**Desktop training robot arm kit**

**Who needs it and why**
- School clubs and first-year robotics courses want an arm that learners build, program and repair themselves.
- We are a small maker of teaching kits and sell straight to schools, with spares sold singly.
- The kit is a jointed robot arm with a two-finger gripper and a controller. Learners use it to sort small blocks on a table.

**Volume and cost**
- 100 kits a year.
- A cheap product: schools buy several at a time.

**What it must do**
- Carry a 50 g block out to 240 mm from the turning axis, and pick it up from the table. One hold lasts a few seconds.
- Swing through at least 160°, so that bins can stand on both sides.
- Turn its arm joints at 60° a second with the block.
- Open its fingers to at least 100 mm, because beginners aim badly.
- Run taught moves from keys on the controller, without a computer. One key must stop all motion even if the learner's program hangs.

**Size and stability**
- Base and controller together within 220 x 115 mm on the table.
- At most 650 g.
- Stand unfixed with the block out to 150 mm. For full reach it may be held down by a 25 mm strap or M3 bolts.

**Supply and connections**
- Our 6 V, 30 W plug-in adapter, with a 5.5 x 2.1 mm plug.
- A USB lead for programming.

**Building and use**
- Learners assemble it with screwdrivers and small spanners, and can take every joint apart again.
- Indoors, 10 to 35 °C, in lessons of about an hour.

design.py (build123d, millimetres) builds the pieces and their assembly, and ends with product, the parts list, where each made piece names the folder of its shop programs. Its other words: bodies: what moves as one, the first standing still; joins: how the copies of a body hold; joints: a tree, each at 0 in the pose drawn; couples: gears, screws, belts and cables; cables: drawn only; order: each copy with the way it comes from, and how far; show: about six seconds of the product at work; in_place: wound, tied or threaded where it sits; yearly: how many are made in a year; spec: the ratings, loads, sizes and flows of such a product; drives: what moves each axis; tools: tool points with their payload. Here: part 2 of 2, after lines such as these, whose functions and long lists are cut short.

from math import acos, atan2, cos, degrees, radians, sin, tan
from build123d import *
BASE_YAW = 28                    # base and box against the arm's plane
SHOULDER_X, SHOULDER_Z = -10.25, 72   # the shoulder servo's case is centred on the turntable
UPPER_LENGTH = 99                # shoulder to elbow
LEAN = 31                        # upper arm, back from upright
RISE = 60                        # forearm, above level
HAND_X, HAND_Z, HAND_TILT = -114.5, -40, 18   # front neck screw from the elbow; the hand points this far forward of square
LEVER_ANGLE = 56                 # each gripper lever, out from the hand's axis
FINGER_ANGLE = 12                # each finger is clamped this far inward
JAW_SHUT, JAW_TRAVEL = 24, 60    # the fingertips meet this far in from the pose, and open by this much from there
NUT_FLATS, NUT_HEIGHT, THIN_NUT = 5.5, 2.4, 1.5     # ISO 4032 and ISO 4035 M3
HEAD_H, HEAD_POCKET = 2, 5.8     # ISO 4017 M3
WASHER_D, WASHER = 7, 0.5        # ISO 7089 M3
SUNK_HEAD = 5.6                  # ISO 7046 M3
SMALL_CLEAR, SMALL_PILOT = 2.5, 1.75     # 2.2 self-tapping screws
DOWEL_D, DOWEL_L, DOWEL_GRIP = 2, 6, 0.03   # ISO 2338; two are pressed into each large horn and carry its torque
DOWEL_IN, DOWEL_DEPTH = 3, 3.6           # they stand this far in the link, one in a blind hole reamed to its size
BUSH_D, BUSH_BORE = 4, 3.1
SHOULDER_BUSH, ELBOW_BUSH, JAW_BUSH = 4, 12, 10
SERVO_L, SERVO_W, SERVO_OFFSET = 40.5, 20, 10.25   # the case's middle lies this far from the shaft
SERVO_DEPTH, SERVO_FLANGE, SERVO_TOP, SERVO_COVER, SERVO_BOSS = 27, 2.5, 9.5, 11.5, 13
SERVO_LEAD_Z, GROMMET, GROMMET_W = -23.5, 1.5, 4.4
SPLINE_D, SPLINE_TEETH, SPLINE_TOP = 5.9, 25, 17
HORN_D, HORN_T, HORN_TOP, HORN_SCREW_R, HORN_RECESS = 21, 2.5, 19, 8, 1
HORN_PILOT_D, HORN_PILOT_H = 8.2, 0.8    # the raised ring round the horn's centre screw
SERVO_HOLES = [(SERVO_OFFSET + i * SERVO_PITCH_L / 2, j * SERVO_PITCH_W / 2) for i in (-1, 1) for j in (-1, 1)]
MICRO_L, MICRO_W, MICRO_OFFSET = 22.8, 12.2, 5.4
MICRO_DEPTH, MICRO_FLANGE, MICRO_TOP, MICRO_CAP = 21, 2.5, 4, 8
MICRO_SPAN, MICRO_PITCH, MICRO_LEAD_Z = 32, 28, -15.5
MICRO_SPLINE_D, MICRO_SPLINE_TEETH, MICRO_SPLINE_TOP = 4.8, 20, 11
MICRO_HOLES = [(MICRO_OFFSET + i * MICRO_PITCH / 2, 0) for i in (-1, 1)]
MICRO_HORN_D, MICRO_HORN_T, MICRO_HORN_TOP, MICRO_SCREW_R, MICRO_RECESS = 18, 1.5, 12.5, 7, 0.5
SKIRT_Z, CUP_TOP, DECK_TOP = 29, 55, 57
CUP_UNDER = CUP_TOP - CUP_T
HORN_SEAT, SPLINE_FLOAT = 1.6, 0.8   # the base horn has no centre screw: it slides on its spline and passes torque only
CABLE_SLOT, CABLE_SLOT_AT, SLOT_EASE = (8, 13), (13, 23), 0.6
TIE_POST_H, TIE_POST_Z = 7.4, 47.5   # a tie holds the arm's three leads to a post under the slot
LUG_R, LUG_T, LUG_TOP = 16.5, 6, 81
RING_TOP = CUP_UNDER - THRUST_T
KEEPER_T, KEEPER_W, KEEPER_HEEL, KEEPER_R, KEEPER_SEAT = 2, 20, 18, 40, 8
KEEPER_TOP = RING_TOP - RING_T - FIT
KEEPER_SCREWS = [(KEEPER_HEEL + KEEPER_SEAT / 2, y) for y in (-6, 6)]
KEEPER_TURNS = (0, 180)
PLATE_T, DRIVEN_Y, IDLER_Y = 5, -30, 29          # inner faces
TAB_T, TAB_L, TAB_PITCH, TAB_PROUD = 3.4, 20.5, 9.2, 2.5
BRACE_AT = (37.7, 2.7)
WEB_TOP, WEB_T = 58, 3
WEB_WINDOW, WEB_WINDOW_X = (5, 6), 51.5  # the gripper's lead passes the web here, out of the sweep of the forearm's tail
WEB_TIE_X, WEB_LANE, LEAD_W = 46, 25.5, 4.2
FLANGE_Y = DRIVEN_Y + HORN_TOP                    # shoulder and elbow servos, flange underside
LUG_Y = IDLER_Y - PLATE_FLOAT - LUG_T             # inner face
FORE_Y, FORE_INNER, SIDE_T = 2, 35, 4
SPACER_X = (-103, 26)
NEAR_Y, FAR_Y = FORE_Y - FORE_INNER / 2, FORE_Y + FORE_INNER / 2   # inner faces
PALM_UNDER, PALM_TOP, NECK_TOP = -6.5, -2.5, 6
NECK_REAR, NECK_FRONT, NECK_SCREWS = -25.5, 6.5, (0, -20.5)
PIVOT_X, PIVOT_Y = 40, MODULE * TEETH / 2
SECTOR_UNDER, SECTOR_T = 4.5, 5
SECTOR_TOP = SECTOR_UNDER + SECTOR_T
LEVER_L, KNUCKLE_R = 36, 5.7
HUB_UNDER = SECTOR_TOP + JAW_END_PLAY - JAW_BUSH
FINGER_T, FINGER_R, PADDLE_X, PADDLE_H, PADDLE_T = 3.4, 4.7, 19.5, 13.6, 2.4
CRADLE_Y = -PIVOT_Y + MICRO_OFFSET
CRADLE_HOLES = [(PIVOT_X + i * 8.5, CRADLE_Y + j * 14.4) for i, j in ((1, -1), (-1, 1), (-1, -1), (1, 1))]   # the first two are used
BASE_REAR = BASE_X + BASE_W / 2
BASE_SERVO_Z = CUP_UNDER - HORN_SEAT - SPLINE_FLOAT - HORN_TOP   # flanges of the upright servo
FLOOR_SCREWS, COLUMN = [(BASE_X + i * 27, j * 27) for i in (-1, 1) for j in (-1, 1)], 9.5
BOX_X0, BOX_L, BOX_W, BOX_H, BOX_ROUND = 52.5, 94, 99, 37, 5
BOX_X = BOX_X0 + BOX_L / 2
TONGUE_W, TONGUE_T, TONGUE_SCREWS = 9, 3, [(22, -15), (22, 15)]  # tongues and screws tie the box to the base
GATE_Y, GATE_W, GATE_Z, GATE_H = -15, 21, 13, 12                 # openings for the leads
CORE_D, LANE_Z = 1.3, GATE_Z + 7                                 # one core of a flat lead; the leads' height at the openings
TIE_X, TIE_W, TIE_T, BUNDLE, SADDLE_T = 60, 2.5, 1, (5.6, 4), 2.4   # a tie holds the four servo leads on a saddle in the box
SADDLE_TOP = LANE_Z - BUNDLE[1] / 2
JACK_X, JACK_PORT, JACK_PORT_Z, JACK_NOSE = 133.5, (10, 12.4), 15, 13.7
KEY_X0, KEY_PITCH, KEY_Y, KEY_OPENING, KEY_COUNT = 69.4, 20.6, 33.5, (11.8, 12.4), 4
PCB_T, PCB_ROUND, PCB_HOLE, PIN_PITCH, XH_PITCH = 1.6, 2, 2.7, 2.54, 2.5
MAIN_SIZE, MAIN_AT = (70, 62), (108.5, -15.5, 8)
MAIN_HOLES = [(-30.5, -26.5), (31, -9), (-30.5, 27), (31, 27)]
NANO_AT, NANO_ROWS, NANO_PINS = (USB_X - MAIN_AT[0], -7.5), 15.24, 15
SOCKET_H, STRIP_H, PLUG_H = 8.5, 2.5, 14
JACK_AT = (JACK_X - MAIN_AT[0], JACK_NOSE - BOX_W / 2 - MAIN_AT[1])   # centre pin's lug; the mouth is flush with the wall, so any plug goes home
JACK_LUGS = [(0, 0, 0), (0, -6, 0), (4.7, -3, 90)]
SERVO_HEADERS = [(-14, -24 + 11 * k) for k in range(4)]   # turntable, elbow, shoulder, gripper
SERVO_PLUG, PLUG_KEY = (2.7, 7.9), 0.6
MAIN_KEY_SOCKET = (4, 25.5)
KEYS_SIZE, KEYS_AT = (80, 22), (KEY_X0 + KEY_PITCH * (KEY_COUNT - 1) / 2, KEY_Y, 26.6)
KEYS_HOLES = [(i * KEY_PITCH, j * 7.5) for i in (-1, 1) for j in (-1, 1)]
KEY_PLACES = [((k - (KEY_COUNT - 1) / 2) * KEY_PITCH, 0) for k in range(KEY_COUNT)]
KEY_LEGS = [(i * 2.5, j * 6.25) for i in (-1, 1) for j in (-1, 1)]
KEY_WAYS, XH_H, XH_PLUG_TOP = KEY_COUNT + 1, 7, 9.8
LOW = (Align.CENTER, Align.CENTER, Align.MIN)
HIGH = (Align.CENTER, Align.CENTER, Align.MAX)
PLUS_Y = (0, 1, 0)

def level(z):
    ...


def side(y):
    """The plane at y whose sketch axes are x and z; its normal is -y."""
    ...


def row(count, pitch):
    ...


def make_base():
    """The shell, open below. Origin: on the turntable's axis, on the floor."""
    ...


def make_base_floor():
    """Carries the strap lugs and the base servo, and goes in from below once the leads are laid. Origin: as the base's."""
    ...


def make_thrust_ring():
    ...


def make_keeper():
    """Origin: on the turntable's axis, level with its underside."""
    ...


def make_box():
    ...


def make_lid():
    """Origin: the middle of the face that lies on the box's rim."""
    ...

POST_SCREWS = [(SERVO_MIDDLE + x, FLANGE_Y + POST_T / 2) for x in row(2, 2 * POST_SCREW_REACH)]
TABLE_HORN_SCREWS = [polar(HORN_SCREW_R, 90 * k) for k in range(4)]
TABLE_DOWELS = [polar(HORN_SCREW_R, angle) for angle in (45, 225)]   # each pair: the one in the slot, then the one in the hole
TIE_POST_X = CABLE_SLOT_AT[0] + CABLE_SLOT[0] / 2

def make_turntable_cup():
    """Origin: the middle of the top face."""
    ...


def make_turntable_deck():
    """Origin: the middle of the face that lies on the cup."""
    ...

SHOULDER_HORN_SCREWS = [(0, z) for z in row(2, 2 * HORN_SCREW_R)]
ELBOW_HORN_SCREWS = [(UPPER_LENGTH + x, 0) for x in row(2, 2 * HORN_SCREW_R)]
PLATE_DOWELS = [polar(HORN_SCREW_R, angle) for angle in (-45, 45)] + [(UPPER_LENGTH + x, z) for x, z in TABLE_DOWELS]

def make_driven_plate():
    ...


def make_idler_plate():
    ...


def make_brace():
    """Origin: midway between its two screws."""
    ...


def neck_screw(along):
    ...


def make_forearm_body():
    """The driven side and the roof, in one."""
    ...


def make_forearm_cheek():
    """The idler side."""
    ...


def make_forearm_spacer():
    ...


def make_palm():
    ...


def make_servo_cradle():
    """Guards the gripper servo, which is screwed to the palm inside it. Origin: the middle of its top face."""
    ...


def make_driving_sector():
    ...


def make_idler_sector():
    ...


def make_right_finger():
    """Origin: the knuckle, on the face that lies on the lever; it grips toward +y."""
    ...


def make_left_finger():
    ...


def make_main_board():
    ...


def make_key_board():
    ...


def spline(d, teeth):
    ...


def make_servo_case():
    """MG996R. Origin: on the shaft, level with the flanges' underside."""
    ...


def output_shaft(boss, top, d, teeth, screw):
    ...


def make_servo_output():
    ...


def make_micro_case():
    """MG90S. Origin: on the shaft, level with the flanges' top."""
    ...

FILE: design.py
def make_micro_output():
    return output_shaft(MICRO_CAP, MICRO_SPLINE_TOP, MICRO_SPLINE_D, MICRO_SPLINE_TEETH, 2)


def disc_horn(d, t, height, socket, shaft, teeth, recess, screw, reach, pilot):
    """Origin: the middle of the face that lies against the link."""
    with BuildPart() as horn:
        Cylinder(d / 2, t, align=HIGH)
        Cylinder(shaft / 2 + 1.5, height, align=HIGH)
        extrude(level(-height) * spline(shaft, teeth), amount=socket, mode=Mode.SUBTRACT)
        CounterBoreHole(screw / 2 + 0.1, screw + 0.15, recess)
        with PolarLocations(reach, 4):
            Hole(pilot / 2)
    return horn.part


def make_servo_horn():
    foot = SERVO_BOSS + 0.5
    with BuildPart() as horn:
        add(disc_horn(HORN_D, HORN_T, HORN_TOP - foot, SPLINE_TOP - foot, SPLINE_D, SPLINE_TEETH, HORN_RECESS, 3, HORN_SCREW_R, SMALL_PILOT))
        Cylinder(HORN_PILOT_D / 2, HORN_PILOT_H, align=LOW)
        chamfer(horn.edges().group_by(Axis.Z)[-1], 0.3)
        Cylinder(3.15, HORN_PILOT_H, align=LOW, mode=Mode.SUBTRACT)
        with PolarLocations(HORN_SCREW_R, 4, start_angle=45):
            Hole((DOWEL_D - DOWEL_GRIP) / 2)
    return horn.part


def make_micro_horn():
    foot = MICRO_CAP + 0.5
    return disc_horn(MICRO_HORN_D, MICRO_HORN_T, MICRO_HORN_TOP - foot, MICRO_SPLINE_TOP - foot, MICRO_SPLINE_D, MICRO_SPLINE_TEETH,
                     MICRO_RECESS, 2, MICRO_SCREW_R, 1.8)


# ================================================================ bought: electrics, each standing on its board's face
PIN, PIN_H, TAIL_L = 0.64, 6, 3
CONTACT = PIN - 0.04             # the sprung contacts of sockets and plugs, as they stand free


def make_socket_strip():
    with BuildPart() as strip:
        Box(2.5, NANO_PINS * PIN_PITCH, SOCKET_H, align=LOW)
        with GridLocations(0, PIN_PITCH, 1, NANO_PINS):
            Box(PIN, PIN, TAIL_L, align=HIGH)
            with Locations((0, 0, SOCKET_H)):
                Box(CONTACT, CONTACT, 6.5, align=HIGH, mode=Mode.SUBTRACT)
    return strip.part


def make_controller_module():
    """Arduino Nano, its mini-USB socket toward -y. Origin: the top of the socket strips."""
    with BuildPart() as nano:
        with Locations((0, 0, STRIP_H)):
            Box(17.8, 43.2, PCB_T, align=LOW)
        with GridLocations(NANO_ROWS, 0, 2, 1):
            Box(2.5, NANO_PINS * PIN_PITCH, STRIP_H, align=LOW)
        with GridLocations(NANO_ROWS, PIN_PITCH, 2, NANO_PINS):
            Box(PIN, PIN, PIN_H, align=HIGH)
        with Locations((0, 0, STRIP_H + PCB_T)):
            with Locations((0, -18.8, 0)):
                Box(7.7, 9.2, 3.9, align=LOW)
            with Locations((0, -20.5, 0.45)):
                Box(6.9, 6, 3, align=LOW, mode=Mode.SUBTRACT)
            with Locations((0, -4, 0)):
                Box(7, 7, 1.2, rotation=(0, 0, 45), align=LOW)
            with Locations((0, 6, 0)):
                Box(6, 3.5, 2.2, align=LOW)
    return nano.part


def make_power_jack():
    """DC-005 socket for a 5.5 x 2.1 plug, its mouth toward -y. Origin: the centre pin's lug."""
    with BuildPart() as jack:
        with BuildSketch(side(-JACK_NOSE)) as body:
            Rectangle(9, 10.6, align=(Align.CENTER, Align.MIN))
            fillet(body.vertices().group_by(Axis.Y)[-1], 4)
        extrude(amount=14.4, dir=PLUS_Y)
        with Locations((0, -JACK_NOSE, 0)):
            Box(9, 3.5, 11, align=(Align.CENTER, Align.MIN, Align.MIN))
        with BuildSketch(side(-JACK_NOSE)):
            with Locations((0, 6.5)):
                Circle(3.15)
                Circle(1, mode=Mode.SUBTRACT)
        extrude(amount=10, dir=PLUS_Y, mode=Mode.SUBTRACT)
        for x, y, turn in JACK_LUGS:
            with Locations((x, y, 2)):
                Box(2.4, 0.5, TAIL_L + 2, rotation=(0, 0, turn), align=HIGH)
    return jack.part


def plug_section(play=0):
    """A JR plug, keyed by its two bevelled corners."""
    with BuildSketch() as section:
        Rectangle(*(size + 2 * play for size in SERVO_PLUG))
        chamfer(section.vertices().group_by(Axis.X)[-1], PLUG_KEY)
    return section.sketch


def make_servo_header():
    """Its shroud takes a JR plug one way round only."""
    with BuildPart() as header:
        Box(*(size + 1.8 for size in SERVO_PLUG), STRIP_H + PIN_H, align=LOW)
        extrude(level(STRIP_H) * plug_section(0.1), amount=PIN_H, mode=Mode.SUBTRACT)
        with GridLocations(0, PIN_PITCH, 1, 3):
            with Locations((0, 0, -TAIL_L)):
                Box(PIN, PIN, TAIL_L + STRIP_H + PIN_H, align=LOW)
    return header.part


def make_servo_plug():
    with BuildPart() as plug:
        extrude(plug_section(), amount=PLUG_H)
        with GridLocations(0, PIN_PITCH, 1, 3):
            Box(CONTACT, CONTACT, PIN_H, align=LOW, mode=Mode.SUBTRACT)
            with Locations((0, 0, PIN_H)):
                Cylinder(CORE_D / 2 + 0.1, PLUG_H, align=LOW, mode=Mode.SUBTRACT)
    return plug.part


def make_key_socket():
    """JST XH, five ways."""
    with BuildPart() as socket:
        with Locations((0, -0.5, 0)):
            Box(14.9, 5.75, XH_H, align=LOW)
        with Locations((0, -0.5, 2)):
            Box(13.2, 4.2, XH_H, align=LOW, mode=Mode.SUBTRACT)
        with GridLocations(XH_PITCH, 0, KEY_WAYS, 1):
            with Locations((0, 0, -TAIL_L)):
                Cylinder(PIN / 2, TAIL_L + XH_H - 0.5, align=LOW)
    return socket.part


def make_key_plug():
    with BuildPart() as plug:
        with Locations((0, -0.5, 2)):
            Box(13.2, 4.2, XH_PLUG_TOP - 2, align=LOW)
        with Locations((0, -0.5, XH_PLUG_TOP)):
            Box(14.6, 4.2, 1, align=HIGH)
        with GridLocations(XH_PITCH, 0, KEY_WAYS, 1):
            Cylinder(CONTACT / 2, XH_H, align=LOW, mode=Mode.SUBTRACT)
    return plug.part


def make_key_switch():
    with BuildPart() as switch:
        with BuildSketch():
            RectangleRounded(12, 12, 0.8)
        extrude(amount=3.6)
        with Locations((0, 0, 1.5)):
            Cylinder(3.5, 3, align=LOW, mode=Mode.SUBTRACT)
        with Locations(*[(x, y, 1.5) for x, y in KEY_LEGS]):
            Box(0.9, 0.6, TAIL_L + 1.5, align=HIGH)
    return switch.part


def make_key_cap():
    """The switch's plunger with its round cap."""
    with BuildPart() as cap:
        with Locations((0, 0, 6)):
            Cylinder(5.5, 5.6, align=LOW)
        fillet(cap.edges().group_by(Axis.Z)[-1], 0.8)
        with Locations((0, 0, 1.5)):
            Cylinder(3.45, 4.5, align=LOW)
    return cap.part


# ================================================================ bought: fasteners
def cross_screw(d, length, head, height, tip, sunk=False):
    """A cross-recessed screw; tip is the length of its point."""
    end = d / 10 if tip > d / 2 else d / 2 - tip
    if sunk:
        top, crown = 0, [(d / 2, -height), (head / 2, 0)]
    else:
        top, crown = height, [(d / 2, 0), (head / 2, 0), (head / 2, 0.5 * height)]
    with BuildPart() as screw:
        with BuildSketch(Plane.XZ):
            with BuildLine():
                Polyline((0, top), (0, -length), (end, -length), (d / 2, tip - length), *crown)
                if sunk:
                    Line(crown[-1], (0, top))
                else:
                    RadiusArc(crown[-1], (0.3 * head, top), -0.45 * head)
                    Line((0.3 * head, top), (0, top))
            make_face()
        revolve(axis=Axis.Z)
        for plane in (Plane.XZ, Plane.YZ):
            with BuildSketch(plane):
                Polygon((-0.29 * head, top), (0, top - 0.7 * height), (0.29 * head, top), align=None)
            extrude(amount=0.06 * head, both=True, mode=Mode.SUBTRACT)
    return screw.part


def make_tapping_screw(d, length):
    return cross_screw(d, length, round(1.9 * d, 1), 0.83 * d, 0.8 * d)


def make_sunk_screw(d, length):
    return cross_screw(d, length, 2 * d, d / 2, 1.2 * d, sunk=True)


def make_machine_screw(d, length):
    return cross_screw(d, length, {2: 4, 3: 5.6}[d], 0.8 * d, 0.12 * d)


def make_knuckle_screw():
    return cross_screw(3, 16, SUNK_HEAD, (SUNK_HEAD - 3) / 2, 0.36, sunk=True)


def make_sector_pivot():
    return cross_screw(3, 22, 6, 1.2, 0.36)


def make_pivot_bolt():
    with BuildPart() as bolt:
        Cylinder(1.5, 25, align=HIGH)
        chamfer(bolt.edges().group_by(Axis.Z)[0], 0.35)
        with BuildSketch():
            RegularPolygon(NUT_FLATS / 2, 6, major_radius=False)
        extrude(amount=HEAD_H)
    return bolt.part


def make_nut(height=NUT_HEIGHT, locking=False):
    with BuildPart() as nut:
        with BuildSketch():
            RegularPolygon(NUT_FLATS / 2, 6, major_radius=False)
        extrude(amount=height)
        if locking:
            with Locations((0, 0, height)):
                Cone(2.6, 2.2, 1.6, align=LOW)
        Hole(1.5)
    return nut.part


def make_washer():
    with BuildPart() as washer:
        Cylinder(WASHER_D / 2, WASHER, align=LOW)
        Hole(1.6)
    return washer.part


def make_bush(length):
    with BuildPart() as bush:
        Cylinder(BUSH_D / 2, length, align=LOW)
        Hole(BUSH_BORE / 2)
    return bush.part


def make_dowel():
    with BuildPart() as dowel:
        Cylinder(DOWEL_D / 2, DOWEL_L, align=LOW)
        chamfer(dowel.edges().filter_by(GeomType.CIRCLE), 0.2)
    return dowel.part


def make_cable_tie(width, leads, bridge):
    """Drawn tight round a bridge and the leads on it, its tail cut off. Origin: the bridge's top."""
    height = leads + bridge
    with BuildPart() as tie:
        with BuildSketch(Plane.YZ):
            with Locations((0, height / 2 - bridge)):
                RectangleRounded(width + 2 * TIE_T, height + 2 * TIE_T, TIE_T)
                Rectangle(width, height, mode=Mode.SUBTRACT)
        extrude(amount=TIE_W / 2, both=True)
        with Locations((0, 0, leads)):
            Box(4.5, 4.5, 3.5, align=LOW)
    return tie.part


# ================================================================ frames of the links
TABLE = Location()
BASE = Rot(0, 0, BASE_YAW)
UPPER = Pos(SHOULDER_X, 0, SHOULDER_Z) * Rot(0, LEAN - 90, 0)
FORE = UPPER * Pos(UPPER_LENGTH, 0, 0) * Rot(0, RISE - LEAN + 90, 0)
HAND = FORE * Pos(HAND_X, FORE_Y, HAND_Z) * Rot(0, HAND_TILT - 90, 0) * Rot(0, 0, 180)
DRIVING = HAND * Pos(PIVOT_X, -PIVOT_Y, 0) * Rot(0, 0, -LEVER_ANGLE)
IDLING = HAND * Pos(PIVOT_X, PIVOT_Y, 0) * Rot(0, 0, LEVER_ANGLE)
RIGHT_FINGER = DRIVING * Pos(LEVER_L, 0, SECTOR_TOP) * Rot(0, 0, LEVER_ANGLE + FINGER_ANGLE)
LEFT_FINGER = IDLING * Pos(LEVER_L, 0, SECTOR_TOP) * Rot(0, 0, -LEVER_ANGLE - FINGER_ANGLE)
NEAR, FAR, DOWN = Rot(90, 0, 0), Rot(-90, 0, 0), Rot(180, 0, 0)   # turn +z to -y, to +y and to -z
BASE_SERVO = BASE * Pos(0, 0, BASE_SERVO_Z) * Rot(0, 0, 180)
SHOULDER_SERVO = Pos(SHOULDER_X, FLANGE_Y, SHOULDER_Z) * NEAR
ELBOW_SERVO = FORE * Pos(0, FLANGE_Y, 0) * NEAR * Rot(0, 0, 180)
GRIP_SERVO = HAND * Pos(PIVOT_X, -PIVOT_Y, PALM_UNDER) * Rot(0, 0, 90)
OUTPUTS = [Pos(0, 0, BASE_SERVO_Z), UPPER * Pos(0, FLANGE_Y, 0) * NEAR, UPPER * Pos(UPPER_LENGTH, FLANGE_Y, 0) * NEAR]
HORNS = [Pos(0, 0, CUP_UNDER - HORN_SEAT), *[place * Pos(0, 0, HORN_TOP) for place in OUTPUTS[1:]]]
KEEPERS = [Rot(0, 0, turn) * Pos(0, 0, KEEPER_TOP - KEEPER_T) for turn in KEEPER_TURNS]
WEB_BACK = BRACE_AT[1] - TAB_L / 2
MAIN = BASE * Pos(*MAIN_AT)
MAIN_TOP = MAIN * Pos(0, 0, PCB_T)
KEYS = BASE * Pos(*KEYS_AT)
KEYS_TOP = KEYS * Pos(0, 0, PCB_T)
KEY_SOCKETS = [MAIN_TOP * Pos(*MAIN_KEY_SOCKET), KEYS * Rot(0, 0, 90) * DOWN]


def on_shoulder(y):
    return Pos(SHOULDER_X, y, SHOULDER_Z)


def on_elbow(y):
    return FORE * Pos(0, y, 0)


def on_pivot(z):
    return HAND * Pos(PIVOT_X, PIVOT_Y, z)


if __name__ == "__main__":
    spacer, servo, output, horn = make_forearm_spacer(), make_servo_case(), make_servo_output(), make_servo_horn()
    strip, header, plug = make_socket_strip(), make_servo_header(), make_servo_plug()
    key_socket, key_plug, switch, cap = make_key_socket(), make_key_plug(), make_key_switch(), make_key_cap()
    frame_screw, post_screw, short_screw = (make_tapping_screw(2.9, length) for length in (13, 16, 8))
    horn_screw, board_screw = make_tapping_screw(2.2, 9.5), make_tapping_screw(2.2, 6.5)
    sunk_screw, sector_screw = make_sunk_screw(3, 12), make_sunk_screw(2.5, 8)
    centre_screw, knuckle_screw = make_machine_screw(3, 6), make_knuckle_screw()
    pivot_bolt, micro_screw, dowel = make_pivot_bolt(), make_tapping_screw(2.2, 6.5), make_dowel()
    lock_nut, washer, keeper, tie = make_nut(locking=True), make_washer(), make_keeper(), make_cable_tie(*BUNDLE, SADDLE_T)
    shoulder_bush_y = LUG_Y + LUG_T
    elbow_bush_y = FAR_Y + SIDE_T + WASHER + NUT_HEIGHT
    fore_screws = [(x, 0) for x in SPACER_X] + [neck_screw(x) for x in NECK_SCREWS]
    assembly = Compound(children=[
        BASE * make_base(),  # Base-1
        BASE * make_base_floor(),  # Base floor-1
        BASE * make_box(),  # Box-1
        BASE * Pos(BOX_X, 0, BOX_H) * make_lid(),  # Lid-1
        Pos(0, 0, RING_TOP) * make_thrust_ring(),  # Thrust ring-1
        *[place * keeper for place in KEEPERS],  # Keeper
        Pos(0, 0, CUP_TOP) * make_turntable_cup(),  # Turntable cup-1
        Pos(0, 0, CUP_TOP) * make_turntable_deck(),  # Turntable deck-1
        UPPER * make_driven_plate(),  # Driven plate-1
        UPPER * make_idler_plate(),  # Idler plate-1
        UPPER * Pos(BRACE_AT[0], (DRIVEN_Y + IDLER_Y) / 2, BRACE_AT[1]) * make_brace(),  # Brace-1
        FORE * make_forearm_body(),  # Forearm body-1
        FORE * make_forearm_cheek(),  # Forearm cheek-1
        *[FORE * Pos(x, FORE_Y, 0) * spacer for x in SPACER_X],  # Forearm spacer
        HAND * make_palm(),  # Palm-1
        HAND * Pos(PIVOT_X, CRADLE_Y, PALM_UNDER) * make_servo_cradle(),  # Servo cradle-1
        DRIVING * Pos(0, 0, SECTOR_UNDER) * make_driving_sector(),  # Driving sector-1
        IDLING * Pos(0, 0, SECTOR_UNDER) * make_idler_sector(),  # Idler sector-1
        RIGHT_FINGER * make_right_finger(),  # Right finger-1
        LEFT_FINGER * make_left_finger(),  # Left finger-1
        MAIN * make_main_board(),  # Main board-1
        KEYS * make_key_board(),  # Key board-1
        *[place * servo for place in (BASE_SERVO, SHOULDER_SERVO, ELBOW_SERVO)],  # Servo case
        *[place * output for place in OUTPUTS],  # Servo output
        *[place * horn for place in HORNS],  # Servo horn
        *[place * Pos(0, 0, -HORN_RECESS) * centre_screw for place in HORNS[1:]],  # Centre screw
        *[HORNS[0] * Pos(x, y, DOWEL_IN - DOWEL_L) * dowel for x, y in TABLE_DOWELS],  # Dowel
        *[UPPER * Pos(x, DRIVEN_Y + DOWEL_L - DOWEL_IN, z) * NEAR * dowel for x, z in PLATE_DOWELS],  # Dowel
        GRIP_SERVO * make_micro_case(),  # Micro servo case-1
        DRIVING * Pos(0, 0, PALM_UNDER) * make_micro_output(),  # Micro servo output-1
        DRIVING * Pos(0, 0, PALM_UNDER + MICRO_HORN_TOP) * make_micro_horn(),  # Micro horn-1
        DRIVING * Pos(0, 0, PALM_UNDER + MICRO_HORN_TOP - MICRO_RECESS) * make_machine_screw(2, 5),  # Micro centre screw-1
        *[MAIN_TOP * Pos(NANO_AT[0] + x, NANO_AT[1]) * strip for x in row(2, NANO_ROWS)],  # Socket strip
        MAIN_TOP * Pos(*NANO_AT, SOCKET_H) * make_controller_module(),  # Controller module-1
        MAIN_TOP * Pos(*JACK_AT) * make_power_jack(),  # Power jack-1
        *[MAIN_TOP * Pos(x, y) * header for x, y in SERVO_HEADERS],  # Servo header
        *[MAIN_TOP * Pos(x, y, STRIP_H) * plug for x, y in SERVO_HEADERS],  # Servo plug
        *[place * key_socket for place in KEY_SOCKETS],  # Key socket
        *[place * key_plug for place in KEY_SOCKETS],  # Key plug
        *[KEYS_TOP * Pos(x, y) * switch for x, y in KEY_PLACES],  # Key switch
        *[KEYS_TOP * Pos(x, y) * cap for x, y in KEY_PLACES],  # Key cap
        BASE * Pos(TIE_X, GATE_Y, SADDLE_TOP) * tie,  # Cable tie-1
        Pos(TIE_POST_X, CABLE_SLOT_AT[1], TIE_POST_Z) * Rot(0, -90, 0) * tie,  # Cable tie-2
        UPPER * Pos(WEB_TIE_X, WEB_LANE, WEB_BACK) * DOWN * make_cable_tie(LEAD_W, CORE_D, WEB_T),  # Lead tie-1
        *[MAIN_TOP * Pos(x, y) * board_screw for x, y in MAIN_HOLES],  # Board screw
        *[KEYS_TOP * Pos(x, y) * board_screw for x, y in KEYS_HOLES],  # Board screw
        *[BASE * Pos(x, y, 0.2) * DOWN * sunk_screw for x, y in TONGUE_SCREWS],  # Tongue screw
        *[BASE * Pos(x, y, 0.2) * DOWN * sunk_screw for x, y in FLOOR_SCREWS],  # Floor screw
        *[place * Pos(x, y) * DOWN * board_screw for place in KEEPERS for x, y in KEEPER_SCREWS],  # Keeper screw
        *[BASE_SERVO * Pos(x, y, SERVO_FLANGE) * frame_screw for x, y in SERVO_HOLES],  # Frame screw
        *[Pos(x, y, CUP_UNDER) * DOWN * frame_screw for x, y in POST_SCREWS],  # Frame screw
        UPPER * Pos(BRACE_AT[0], DRIVEN_Y - PLATE_T, BRACE_AT[1]) * NEAR * frame_screw,  # Frame screw-7
        UPPER * Pos(BRACE_AT[0], IDLER_Y + PLATE_T, BRACE_AT[1]) * FAR * frame_screw,  # Frame screw-8
        *[FORE * Pos(x, NEAR_Y - SIDE_T, z) * NEAR * frame_screw for x, z in fore_screws],  # Frame screw
        *[FORE * Pos(x, FAR_Y + SIDE_T, z) * FAR * frame_screw for x, z in fore_screws],  # Frame screw

        *[SHOULDER_SERVO * Pos(x, y, SERVO_FLANGE) * post_screw for x, y in SERVO_HOLES],  # Post screw
        *[ELBOW_SERVO * Pos(x, y, -WASHER) * DOWN * short_screw for x, y in SERVO_HOLES],  # Elbow servo screw
        *[GRIP_SERVO * Pos(x, y, -MICRO_FLANGE) * DOWN * micro_screw for x, y in MICRO_HOLES],  # Micro servo screw
        *[Pos(x, y, DECK_TOP) * horn_screw for x, y in TABLE_HORN_SCREWS],  # Horn screw
        *[UPPER * Pos(x, DRIVEN_Y - PLATE_T, z) * NEAR * horn_screw for x, z in SHOULDER_HORN_SCREWS + ELBOW_HORN_SCREWS],  # Horn screw
        *[HAND * Pos(x, y, PALM_TOP) * horn_screw for x, y in CRADLE_HOLES[:2]],  # Horn screw
        *[DRIVING * Pos(0, y, SECTOR_TOP) * sector_screw for y in row(2, 2 * MICRO_SCREW_R)],  # Sector screw
        *[place * Pos(0, 0, FINGER_T) * knuckle_screw for place in (RIGHT_FINGER, LEFT_FINGER)],  # Knuckle screw
        *[place * NEAR * pivot_bolt for place in (on_shoulder(LUG_Y + HEAD_H), on_elbow(FAR_Y + HEAD_H))],  # Pivot bolt
        on_pivot(HUB_UNDER + JAW_BUSH) * make_sector_pivot(),  # Sector pivot-1
        on_shoulder(shoulder_bush_y) * NEAR * make_nut(THIN_NUT),  # Thin nut-1
        on_elbow(elbow_bush_y) * NEAR * make_nut(),  # Nut-1
        on_shoulder(shoulder_bush_y) * FAR * make_bush(SHOULDER_BUSH),  # Shoulder bush-1
        on_elbow(elbow_bush_y) * FAR * make_bush(ELBOW_BUSH),  # Elbow bush-1
        on_pivot(HUB_UNDER) * make_bush(JAW_BUSH),  # Jaw bush-1
        *[on_elbow(y) * FAR * washer for y in (FAR_Y + SIDE_T, elbow_bush_y + ELBOW_BUSH)],  # Washer
        on_pivot(PALM_UNDER) * DOWN * washer,  # Washer-3
        *[ELBOW_SERVO * Pos(x, y, 0) * DOWN * washer for x, y in SERVO_HOLES],  # Washer
        on_pivot(HUB_UNDER) * DOWN * washer,  # Washer-8
        on_shoulder(shoulder_bush_y + SHOULDER_BUSH) * FAR * lock_nut,  # Lock nut-1
        on_elbow(elbow_bush_y + ELBOW_BUSH + WASHER) * FAR * lock_nut,  # Lock nut-2
        on_pivot(PALM_UNDER - WASHER) * DOWN * lock_nut,  # Lock nut-3
        *[place * Pos(0, 0, -SECTOR_T) * DOWN * lock_nut for place in (RIGHT_FINGER, LEFT_FINGER)],  # Lock nut
    ])


# ================================================================ the product
def at(frame, x=0, y=0, z=0):
    return [round(v, 3) for v in (frame * Pos(x, y, z)).position]


def way(frame, x, y, z):
    return [round(v, 5) for v in ((frame * Pos(x, y, z)).position - frame.position).normalized()]


def copies(name, *numbers):
    return [f"{name}-{n}" for n in numbers]


def span(name, first, last):
    return copies(name, *range(first, last + 1))


def put(what, frame=TABLE, source=(0, 0, 1), travel=40):
    return {"put": [what] if isinstance(what, str) else what, "from": way(frame, *source), "travel": travel}


def put_by(what, frame, *moves):
    """Several straight moves, from its place outward."""
    return {"put": [what], "path": [[round(v, 3) for v in (frame * Pos(*move)).position - frame.position] for move in moves]}


def printed(folder, finish):
    return {"folder": folder, "material": "PLA", "finish": finish}


def unit(name, finish, material, grams, **more):
    return {"bought": name, "finish": finish, "material": material, "grams": grams, **more}


def centre_thread(d, pitch, top):
    return [{"male": False, "d": d, "pitch": pitch, "from": [0, 0, top], "to": [0, 0, top - 7]}]


def m3_screw(name, grams, length, start=0):
    return unit(name, "zinc steel", "cold-heading steel C10C", grams,
                threads=[{"male": True, "d": 3, "pitch": 0.5, "from": [0, 0, -start], "to": [0, 0, -length]}])


def bush(length):
    return unit(f"brass bush {BUSH_D} x {BUSH_BORE} x {length}", "brass", "brass C360", round(0.043 * length, 2))


def flat_lead(colours, stations, fan=(CORE_D, PIN_PITCH)):
    """The cores of a flat lead, side by side. A station is (body, frame, point, across, heading); without a heading the lead runs on smoothly.
    fan: the cores' pitch at the first station and at the last two."""
    points = [Vector(at(frame, *point)) for _, frame, point, *_ in stations]
    cores = [[] for _ in colours]
    for k, (body, frame, _, across, *heading) in enumerate(stations):
        here = points[k]
        ahead = Vector(way(frame, *heading[0])) if heading else ((here - points[k - 1]).normalized() + (points[k + 1] - here).normalized()).normalized()
        wide = Vector(way(frame, *across))
        wide = (wide - ahead * wide.dot(ahead)).normalized()
        pitch = fan[0] if k == 0 else fan[1] if k >= len(stations) - 2 else CORE_D
        for core, offset in zip(cores, row(len(colours), pitch)):
            core.append([body, [round(v, 2) for v in here + wide * offset], [round(v, 3) for v in ahead]])
    return [{"d": CORE_D, "finish": colour, "through": core} for colour, core in zip(colours, cores)]


X, Y, Z = (1, 0, 0), PLUS_Y, (0, 0, 1)
MINUS_X, MINUS_Y, BELOW = (-1, 0, 0), (0, -1, 0), (0, 0, -1)
SERVO_CORES = ("#4a2518 plastic", "#c8281c plastic", "#ee9422 plastic")   # ground, 6 V, pulse
KEY_CORES = (*["#e0b820 plastic"] * KEY_COUNT, "black plastic")
SERVO_EXIT = (SERVO_OFFSET - SERVO_L / 2 - GROMMET, 0, SERVO_LEAD_Z)
GATE_LANES = {k: GATE_Y + y for k, y in enumerate(row(3, 4), 1)}


def to_plug(k):
    """Under the tie, across the box, and down through the plug to the pins of servo header k."""
    x, y = SERVO_HEADERS[k]
    top, lane = STRIP_H + PLUG_H, GATE_Y + row(4, BUNDLE[0] / 4)[k]
    return [("base", BASE, (TIE_X - 3, lane, LANE_Z), BELOW, X),
            ("base", BASE, (TIE_X + 3, lane, LANE_Z), BELOW, X),
            ("base", BASE, (TIE_X + 15, (lane + MAIN_AT[1] + y) / 2, LANE_Z + 6), (0, 1, -1.2)),
            ("base", MAIN_TOP, (x - 7, y, top + 7), Y, X),
            ("base", MAIN_TOP, (x, y, top), Y, BELOW),
            ("base", MAIN_TOP, (x, y, STRIP_H + PIN_H), Y, BELOW)]


def through_base(k):
    """Down the turntable's slot and under its tie, round a loop in the base that lets the turntable turn, and across the yoke in lane k."""
    x, y, loop_y = TIE_POST_X - (3.5 - k) * CORE_D, CABLE_SLOT_AT[1], 11.5 + 4.2 * k
    return [("turntable", TABLE, (x - (3 - k), y, DECK_TOP), Y, BELOW),
            ("turntable", TABLE, (x, y, TIE_POST_Z + 2), Y, BELOW),
            ("turntable", TABLE, (x, y, TIE_POST_Z - 2), Y, BELOW),
            ("base", BASE, (14, loop_y, 40.5 - 2.5 * k), Y, (-1, 0.3, -0.3)),
            ("base", BASE, (-8, loop_y, 38 - 2.5 * k), Y, (-1, 0, -0.15)),
            ("base", BASE, (-19, loop_y, 23), Y, BELOW),
            ("base", BASE, (-8, loop_y, 13), Y, X),
            ("base", BASE, (9, 0.6 * loop_y + 8, LANE_Z - 1), (0, 1, -1), (1, -0.3, 0.2)),
            ("base", BASE, (18.5 + 1.8 * k, 5 + k, LANE_Z), BELOW, MINUS_Y),
            ("base", BASE, (18.5 + 1.8 * k, GATE_LANES[k] + 8, LANE_Z), BELOW, MINUS_Y),
            ("base", BASE, (BASE_REAR, GATE_LANES[k], LANE_Z), BELOW, X),
            *to_plug(k)]


CABLES = [
    *flat_lead(SERVO_CORES, [
        ("base", BASE_SERVO, SERVO_EXIT, MINUS_Y, MINUS_X),
        ("base", BASE, (17, 0, BASE_SERVO_Z + SERVO_LEAD_Z), Y, X),
        ("base", BASE, (24, -4.5, GATE_Z), (0.8, 0.4, 0.3), (0.25, -1, 0.7)),
        ("base", BASE, (BASE_REAR, -13.5, GATE_Z + 2.5), Y, (1, -0.6, 0)),
        ("base", BASE, (44, -20.5, GATE_Z + 3), (0, 1, -1), (1, 0, 0.25)),
        *to_plug(0)]),
    # The elbow's lead turns forward under its servo and leaves the forearm ahead of the elbow, clear of the tail
    *flat_lead(SERVO_CORES, [
        ("forearm", ELBOW_SERVO, SERVO_EXIT, Y, MINUS_X),
        ("forearm", FORE, (17.2, 12.5, -5.7), MINUS_X, BELOW),
        ("forearm", FORE, (10, 13, -14), Y, (-1, 0, -0.2)),
        ("forearm", FORE, (-3, 14, -23), Y, (-0.6, 0.1, -1)),
        ("upper arm", UPPER, (58, 21, 29), Y),
        ("upper arm", UPPER, (36, 23, 34), Y),
        ("upper arm", UPPER, (15, 21.5, 30), Y),
        ("turntable", TABLE, (-33, 20, 75), Y),
        ("turntable", TABLE, (-20, 19.2, 60), Y, X),
        ("turntable", TABLE, (4, 19.2, 64), Y, X),
        *through_base(1)]),
    *flat_lead(SERVO_CORES, [
        ("turntable", SHOULDER_SERVO, SERVO_EXIT, MINUS_Y, MINUS_X),
        ("turntable", TABLE, (-28.5, 16.5, 77), (0.1, 0.2, -1.3), (-0.1, 1.2, 1.2)),
        ("turntable", TABLE, (-21, 21, 84), (0.4, 1, -1)),
        ("turntable", TABLE, (2, 21.5, 80), Y),
        *through_base(2)]),
    # The gripper's lead is tied to the brace's web, with 210 mm free before it (the elbow takes 196) and 91 behind it (the shoulder takes 80).
    *flat_lead(SERVO_CORES, [
        ("forearm", GRIP_SERVO, (MICRO_OFFSET - MICRO_L / 2, 0, MICRO_LEAD_Z), MINUS_Y, MINUS_X),
        ("forearm", HAND, (39, -29, -21), (1, 0, 0.5), (-0.3, -1, 0.1)),
        ("forearm", HAND, (27, -35, -16), (0.3, -0.3, 1)),
        ("forearm", HAND, (5, -28, -12), (0, -0.5, 1)),
        ("forearm", HAND, (-21, -10, -19), MINUS_Y),
        ("forearm", FORE, (-40, 4, -22), Y),
        ("upper arm", UPPER, (72, 4, 27), Y),
        ("upper arm", UPPER, (57, 17, 14), Y),
        ("upper arm", UPPER, (WEB_WINDOW_X + 1.5, WEB_LANE, WEB_BACK + 3.8), Y, BELOW),
        ("upper arm", UPPER, (WEB_TIE_X + 2.4, WEB_LANE, WEB_BACK - CORE_D / 2), Y, MINUS_X),
        ("upper arm", UPPER, (WEB_TIE_X - 2, WEB_LANE, WEB_BACK - CORE_D / 2), Y, MINUS_X),
        ("upper arm", UPPER, (37, 24.5, -17), Y, (0.1, 0, -1)),
        ("turntable", TABLE, (50, 23, 88), Y, BELOW),
        ("turntable", TABLE, (28, 23, 69), Y, (-1, 0, -0.2)),
        *through_base(3)]),
    *flat_lead(KEY_CORES, [
        ("base", KEY_SOCKETS[1], (0, -0.5, XH_PLUG_TOP), X, Z),
        ("base", KEYS, (5, -1, -19.5), (0.4, 1, 0), (1, -0.4, -0.7)),
        ("base", KEYS, (11.5, -8.5, -20.5), (1, 0.3, 0), (0.3, -1, 0.4)),
        ("base", KEY_SOCKETS[0], (0, 11.5, XH_PLUG_TOP), X, Z),
        ("base", KEY_SOCKETS[0], (0, 5.5, XH_PLUG_TOP + 6), X, MINUS_Y),
        ("base", KEY_SOCKETS[0], (0, -0.5, XH_PLUG_TOP), X, BELOW)], fan=(XH_PITCH, XH_PITCH)),
]

BLUE, WHITE, BLACK = "#0878d4 plastic", "#f3efdc plastic", "black plastic"
STANDARD_SERVO = "MG996R metal-gear hobby servo 6 V, 1.08 N m and 1.4 A at stall"
MICRO_SERVO = "MG90S metal-gear micro servo 6 V, 0.22 N m and 0.5 A at stall"
STALL = {"turntable": 1.08, "shoulder": 1.08, "elbow": 1.08, "gripper": 0.22}   # N m
KEY = "tactile switch 12 x 12 x 7.3 with round cap, 12 V 50 mA"

product = {
    "name": "Printed desktop training arm with gripper and controller box",
    "yearly": 100,
    "pieces": {
        "Base": printed("base", WHITE),
        "Base floor": printed("base_floor", WHITE),
        "Box": printed("box", WHITE),
        "Lid": printed("lid", WHITE),
        "Thrust ring": {"folder": "thrust_ring", "material": "acetal (POM)", "finish": "white plastic"},
        "Keeper": {"folder": "keeper", "material": "acetal (POM)", "finish": "white plastic"},
        "Turntable cup": printed("turntable_cup", BLUE),
        "Turntable deck": printed("turntable_deck", BLUE),
        "Driven plate": printed("driven_plate", WHITE),
        "Idler plate": printed("idler_plate", WHITE),
        "Brace": printed("brace", BLUE),
        "Forearm body": printed("forearm_body", BLUE),
        "Forearm cheek": printed("forearm_cheek", BLUE),
        "Forearm spacer": printed("forearm_spacer", BLUE),
        "Palm": printed("palm", BLUE),
        "Servo cradle": printed("servo_cradle", BLUE),
        "Driving sector": printed("driving_sector", WHITE),
        "Idler sector": printed("idler_sector", BLUE),
        "Right finger": printed("right_finger", WHITE),
        "Left finger": printed("left_finger", BLUE),
        "Main board": {"folder": "main_board", "material": "FR4", "finish": "green plastic"},
        "Key board": {"folder": "key_board", "material": "FR4", "finish": BLACK},
        "Servo case": unit(STANDARD_SERVO, BLACK, "ABS", 53),
        "Servo output": unit(STANDARD_SERVO, "brass", "brass C360", 2, threads=centre_thread(3, 0.5, SPLINE_TOP)),
        "Servo horn": unit("round servo horn 21 mm, 25 teeth", BLACK, "PA6", 1.1),
        "Micro servo case": unit(MICRO_SERVO, BLACK, "ABS", 12.2),
        "Micro servo output": unit(MICRO_SERVO, "brass", "brass C360", 1.2, threads=centre_thread(2, 0.4, MICRO_SPLINE_TOP)),
        "Micro horn": unit("round micro servo horn 18 mm, 20 teeth", BLACK, "PA6", 0.5),
        "Controller module": unit("Arduino Nano module, ATmega328P 16 MHz, 5 V", "#14509c plastic", "FR4", 6),
        "Socket strip": unit("socket strip 1 x 15, 2.54 mm", BLACK, "PBT-GF30", 1),
        "Power jack": unit("DC-005 board socket 5.5 x 2.1, 5 A", BLACK, "PBT-GF30", 1.5),
        "Servo header": unit("shrouded pin header 1 x 3, 2.54 mm, keyed for a JR plug, 3 A", BLACK, "PBT-GF30", 0.4),
        "Servo plug": unit("JR servo plug, 3 ways, 3 A", BLACK, "PA6", 0.4),
        "Key socket": unit("JST XH header, 5 ways", "white plastic", "PA6", 0.4),
        "Key plug": unit("JST XH plug, 5 ways", "white plastic", "PA6", 0.4),
        "Key switch": unit(KEY, BLACK, "PA6", 0.9),
        "Key cap": unit(KEY, "#f2d516 plastic", "ABS", 0.5),
        "Cable tie": unit("cable tie 2.5 x 100", "white plastic", "PA6", 0.1),
        "Lead tie": unit("cable tie 2.5 x 100", BLUE, "PA6", 0.1),
        "Frame screw": {"bought": "TAPPING 2.9x13"},
        "Post screw": {"bought": "TAPPING 2.9x16"},
        "Elbow servo screw": {"bought": "TAPPING 2.9x8"},
        "Micro servo screw": {"bought": "TAPPING 2.2x6.5"},
        # Horn and sector screws go right through the bought horns, which are only 2.5 and 1.5 thick.
        "Horn screw": {"bought": "TAPPING 2.2x9.5"},
        "Board screw": {"bought": "TAPPING 2.2x6.5"},
        "Keeper screw": {"bought": "TAPPING 2.2x6.5"},
        "Tongue screw": {"bought": "WOOD 3x12"},
        "Floor screw": {"bought": "WOOD 3x12"},
        "Sector screw": {"bought": "WOOD 2.5x8"},
        "Centre screw": {"bought": "ISO7045 M3x6"},
        "Micro centre screw": {"bought": "ISO7045 M2x5"},
        "Knuckle screw": m3_screw("countersunk screw M3 x 16, cross recess, ISO 7046", 0.8, 16, 1.3),
        "Pivot bolt": {"bought": "ISO4017 M3x25"},
        "Sector pivot": m3_screw("wafer-head screw M3 x 22, cross recess", 1.2, 22),
        "Dowel": {"bought": "ISO2338 2x6"},
        "Shoulder bush": bush(SHOULDER_BUSH),
        "Elbow bush": bush(ELBOW_BUSH),
        "Jaw bush": bush(JAW_BUSH),
        "Thin nut": {"bought": "ISO4035 M3"},
        "Nut": {"bought": "ISO4032 M3"},
        "Lock nut": {"bought": "ISO10511 M3"},
        "Washer": {"bought": "ISO7089 M3"},
    },
    "bodies": {
        "base": ["Base-1", "Base floor-1", "Box-1", "Lid-1", "Servo case-1"],
        "turntable": ["Turntable cup-1", "Turntable deck-1", "Servo output-1", "Servo horn-1", *span("Dowel", 1, 2), "Servo case-2",
                      "Thrust ring-1", *span("Keeper", 1, 2), *span("Keeper screw", 1, 4), "Cable tie-2",
                      *span("Horn screw", 1, 4), *span("Frame screw", 5, 6), *span("Post screw", 1, 4),
                      "Pivot bolt-1", "Thin nut-1", "Shoulder bush-1", "Lock nut-1"],
        "upper arm": ["Driven plate-1", "Idler plate-1", "Brace-1", "Lead tie-1", *span("Frame screw", 7, 8), *span("Horn screw", 5, 8),
                      *span("Servo output", 2, 3), *span("Servo horn", 2, 3), *span("Dowel", 3, 6), *span("Centre screw", 1, 2)],
        "forearm": ["Forearm body-1", "Forearm cheek-1", *span("Forearm spacer", 1, 2), *span("Frame screw", 9, 16), "Servo case-3",
                    *span("Elbow servo screw", 1, 4), "Pivot bolt-2", "Nut-1", "Elbow bush-1", "Lock nut-2",
                    "Palm-1", "Servo cradle-1", "Micro servo case-1", *span("Micro servo screw", 1, 2), *span("Horn screw", 9, 10),
                    "Sector pivot-1", "Jaw bush-1", *span("Washer", 1, 8), "Lock nut-3"],
        "driven jaw": ["Driving sector-1", "Right finger-1", "Micro servo output-1", "Micro horn-1", "Micro centre screw-1",
                       *span("Sector screw", 1, 2), "Knuckle screw-1", "Lock nut-4"],
        "idler jaw": ["Idler sector-1", "Left finger-1", "Knuckle screw-2", "Lock nut-5"],
    },
    "joins": [
        ["Lid-1", "Box-1", "snap"],
        ["Cable tie-1", "Box-1", "tie"],
        ["Cable tie-2", "Turntable cup-1", "tie"],
        ["Lead tie-1", "Brace-1", "tie"],
        *[[f"Dowel-{n}", f"Servo horn-{(n + 1) // 2}", "press"] for n in range(1, 7)],
        *[[part, "Main board-1", "solder"] for part in (*span("Socket strip", 1, 2), "Power jack-1", *span("Servo header", 1, 4), "Key socket-1")],
        *[[part, "Key board-1", "solder"] for part in (*span("Key switch", 1, 4), "Key socket-2")],
        *[["Controller module-1", strip, "press"] for strip in span("Socket strip", 1, 2)],
        *[[f"Servo plug-{n}", f"Servo header-{n}", "press"] for n in range(1, 5)],
        *[[f"Key plug-{n}", f"Key socket-{n}", "press"] for n in (1, 2)],
    ],
    # Ranges are the controller's, from the pose as drawn: 180, 110 and 130 degrees, and 60 for each jaw, from shut to 128 mm at the tips.
    "joints": [
        {"name": "turntable", "type": "hinge", "on": "base", "moves": "turntable", "at": [0, 0, CUP_UNDER], "axis": [0, 0, 1],
         "range": [BASE_YAW - 90, BASE_YAW + 90]},
        {"name": "shoulder", "type": "hinge", "on": "turntable", "moves": "upper arm", "at": at(UPPER), "axis": [0, 1, 0],
         "range": [-53 - LEAN, 57 - LEAN]},
        {"name": "elbow", "type": "hinge", "on": "upper arm", "moves": "forearm", "at": at(FORE), "axis": [0, 1, 0],
         "range": [LEAN - RISE - 25, LEAN - RISE + 105]},
        {"name": "gripper", "type": "hinge", "on": "forearm", "moves": "driven jaw", "at": at(DRIVING, z=SECTOR_UNDER),
         "axis": way(HAND, 0, 0, 1), "range": [JAW_SHUT - JAW_TRAVEL, JAW_SHUT]},
        {"name": "idler jaw", "type": "hinge", "on": "forearm", "moves": "idler jaw", "at": at(IDLING, z=SECTOR_UNDER),
         "axis": way(HAND, 0, 0, 1), "range": [-JAW_SHUT, JAW_TRAVEL - JAW_SHUT]},
    ],
    "couples": [{"follows": "idler jaw", "drive": "gripper", "ratio": -1, "between": ["Idler sector-1", "Driving sector-1"]}],
    # Peak is the stall torque at 6 V. Hobby servos have no rated torque, so half of it is taken. None has a brake: the arm sinks without power.
    "drives": [
        *[{"joint": joint, "by": [f"Servo case-{n}", f"Servo output-{n}"], "rated": STALL[joint] / 2, "peak": STALL[joint], "speed": 350, "brake": False}
          for n, joint in enumerate(("turntable", "shoulder", "elbow"), 1)],
        {"joint": "gripper", "by": ["Micro servo case-1", "Micro servo output-1"], "rated": STALL["gripper"] / 2, "peak": STALL["gripper"],
         "speed": 600, "brake": False},
    ],
    # The bare jaws hold 50 g with about 0.15 N m, over the micro servo's rated torque and under its stall;
    # the controller reads that servo's current, so it can ease the grip and end a long hold.
    "tools": [{"on": "Palm-1", "at": at(HAND, 98, 0, 5), "payload_kg": 0.05}],
    # Supply: an outside adapter, 6 V 5 A, on the power jack; then a 2.6 A resettable fuse, a FET that blocks a reversed plug, and 1000 uF.
    # Servo rail: 6 V through a FET that is off until D6 turns it on; about 1.5 A at work, and 4.7 A for a moment with all servos stalled.
    # The fourth key is the stop: it turns that FET off by itself and sets a two-transistor latch, fed from the adapter's side of the logic diode,
    # which holds the FET off until the adapter is unplugged. The controller reads the key too.
    # A supply over 7 V keeps the FET off.
    # Each servo has a keyed 3 A plug, a resettable fuse against a short (1.1 A; gripper 0.5 A), and a 50 milliohm shunt that shows a jam.
    # Logic rail: 5 V, 250 mA at most, from a low-drop regulator behind a diode and 100 uF, or from USB; common ground.
    # Turntable servo: pulse D5, current A0, lead 1. Elbow servo: D4, A1, lead 2. Shoulder servo: D3, A6, lead 3. Gripper servo: D2, A7, lead 4.
    # Each servo holds its own H-bridge and potentiometer. Keys: D7 to D10 and ground, by the five-core lead.
    # A spare socket takes a two-wire colour sensor on A4, A5, 5 V and ground; no sensor is fitted
    # The elbow's and the gripper's leads each have a plugged extension, and spare length is coiled in the box; all are drawn in one, as laid
    "cables": CABLES,
    "order": [
        put("Base-1"),
        put("Thrust ring-1"),
        {"group": "turntable", "steps": [
            put("Turntable deck-1"),
            put("Pivot bolt-1", source=MINUS_Y),
            put("Thin nut-1", source=PLUS_Y),
            put("Turntable cup-1", source=BELOW),
            put(span("Frame screw", 5, 6), source=BELOW),
            {"group": "base horn", "steps": [put("Servo horn-1"), put(span("Dowel", 1, 2))]},
            put("@base horn", source=BELOW),
            put(span("Horn screw", 1, 4)),
        ]},
        put("@turntable"),
        *[put_by(f"Keeper-{n}", place, (-8, 0, 0), (-10, 0, -10), (0, 0, -50)) for n, place in enumerate(KEEPERS, 1)],
        put(span("Keeper screw", 1, 4), source=BELOW, travel=60),
        put(["Servo case-2", "Servo output-2"]),
        put(span("Post screw", 1, 4), source=MINUS_Y),
        {"group": "upper arm", "steps": [
            put("Driven plate-1"),
            {"group": "shoulder horn", "steps": [put("Servo horn-2"), put(span("Dowel", 3, 4), source=MINUS_Y)]},
            {"group": "elbow horn", "steps": [put("Servo horn-3"), put(span("Dowel", 5, 6), source=MINUS_Y)]},
            put("@shoulder horn", source=PLUS_Y),
            put("@elbow horn", source=PLUS_Y),
            put(span("Horn screw", 5, 8), source=MINUS_Y),
            put("Brace-1", source=PLUS_Y),
            put("Frame screw-7", source=MINUS_Y),
        ]},
        put("@upper arm", source=MINUS_Y, travel=90),
        put("Centre screw-1", source=MINUS_Y),
        {"group": "hand", "steps": [
            put("Palm-1", HAND),
            put(["Micro servo case-1", "Micro servo output-1"], HAND, BELOW),
            put(span("Micro servo screw", 1, 2), HAND, BELOW),
            put("Servo cradle-1", HAND, BELOW),
            put(span("Horn screw", 9, 10), HAND),
            {"group": "driven jaw", "steps": [
                put("Driving sector-1", HAND),
                put("Micro horn-1", HAND, BELOW),
                put(span("Sector screw", 1, 2), HAND),
            ]},
            put("@driven jaw", HAND),
            put("Micro centre screw-1", HAND),
            put("Washer-8", HAND),
            put("Jaw bush-1", HAND),
            put("Idler sector-1", HAND),
            put("Sector pivot-1", HAND),
            put("Washer-3", HAND, BELOW),
            put("Lock nut-3", HAND, BELOW),
            put(["Right finger-1", "Left finger-1"], HAND),
            put(span("Knuckle screw", 1, 2), HAND),
            put(span("Lock nut", 4, 5), HAND, BELOW),
        ]},
        {"group": "cheek", "steps": [
            put("Forearm cheek-1"),
            put("Pivot bolt-2", source=MINUS_Y),
            put("Washer-1", source=PLUS_Y),
            put("Nut-1", source=PLUS_Y),
        ]},
        {"group": "forearm", "steps": [
            put("Forearm body-1"),
            put(["Servo case-3", "Servo output-3"], source=PLUS_Y, travel=60),
            put(span("Washer", 4, 7), source=PLUS_Y),
            put(span("Elbow servo screw", 1, 4), source=PLUS_Y),
            put(span("Forearm spacer", 1, 2), source=PLUS_Y, travel=60),
            put(span("Frame screw", 9, 10), source=MINUS_Y),
            put("@hand", source=PLUS_Y, travel=90),
            put(span("Frame screw", 11, 12), source=MINUS_Y),
            put("@cheek", source=PLUS_Y),
            put(span("Frame screw", 13, 16), source=PLUS_Y),
        ]},
        put("@forearm", source=PLUS_Y, travel=90),
        put("Centre screw-2", source=MINUS_Y),
        {"put": ["Lead tie-1"], "in_place": "tied"},
        put(["Shoulder bush-1", "Elbow bush-1"], source=PLUS_Y),
        put("Idler plate-1", source=PLUS_Y),
        put("Frame screw-8", source=PLUS_Y),
        put("Washer-2", source=PLUS_Y),
        put(span("Lock nut", 1, 2), source=PLUS_Y),
        # With the base still open below, the arm's leads are drawn down the slot, tied, looped and led out through the gate.
        {"put": ["Cable tie-2"], "in_place": "tied"},
        {"group": "floor", "steps": [
            put("Base floor-1"),
            put(["Servo case-1", "Servo output-1"], travel=60),
            put(span("Frame screw", 1, 4)),
        ]},
        put("@floor", source=BELOW, travel=60),
        put(span("Floor screw", 1, 4), source=BELOW),
        put("Box-1", source=BELOW, travel=60),
        put(span("Tongue screw", 1, 2), source=BELOW),
        {"group": "controller", "steps": [
            put("Main board-1"),
            put([*span("Socket strip", 1, 2), "Power jack-1", *span("Servo header", 1, 4), "Key socket-1"]),
            put("Controller module-1"),
        ]},
        put_by("@controller", BASE, (0, 2.5, 0), (0, 0, 40)),
        put(span("Board screw", 1, 4)),
        {"group": "keys", "steps": [
            put("Key board-1"),
            *[put([f"Key switch-{n}", f"Key cap-{n}"]) for n in range(1, KEY_COUNT + 1)],
            put("Key socket-2", source=BELOW),
            put("Key plug-2", source=BELOW),
        ]},
        put("@keys"),
        put(span("Board screw", 5, 8)),
        put([*span("Servo plug", 1, 4), "Key plug-1"], travel=30),
        {"put": ["Cable tie-1"], "in_place": "tied"},
        put("Lid-1", travel=12),
    ],
    "show": [
        {"move": {"turntable": -18, "shoulder": -51, "elbow": -12, "gripper": -8}, "seconds": 1.4},
        {"move": {"gripper": 18}, "seconds": 0.5},
        {"move": {"shoulder": -15, "elbow": 0}, "seconds": 0.8},
        {"move": {"turntable": 74}, "seconds": 1.5},
        {"move": {"shoulder": -51, "elbow": -12}, "seconds": 0.8},
        {"move": {"gripper": -8}, "seconds": 0.4},
        {"move": {"turntable": 0, "shoulder": 0, "elbow": 0, "gripper": 0}, "seconds": 1.3},
    ],
    "spec": {"grams": 542, "volts": 6, "watts": 30,
             "loads": [{"joint": joint, "newton_metres": stall} for joint, stall in STALL.items()]},
}
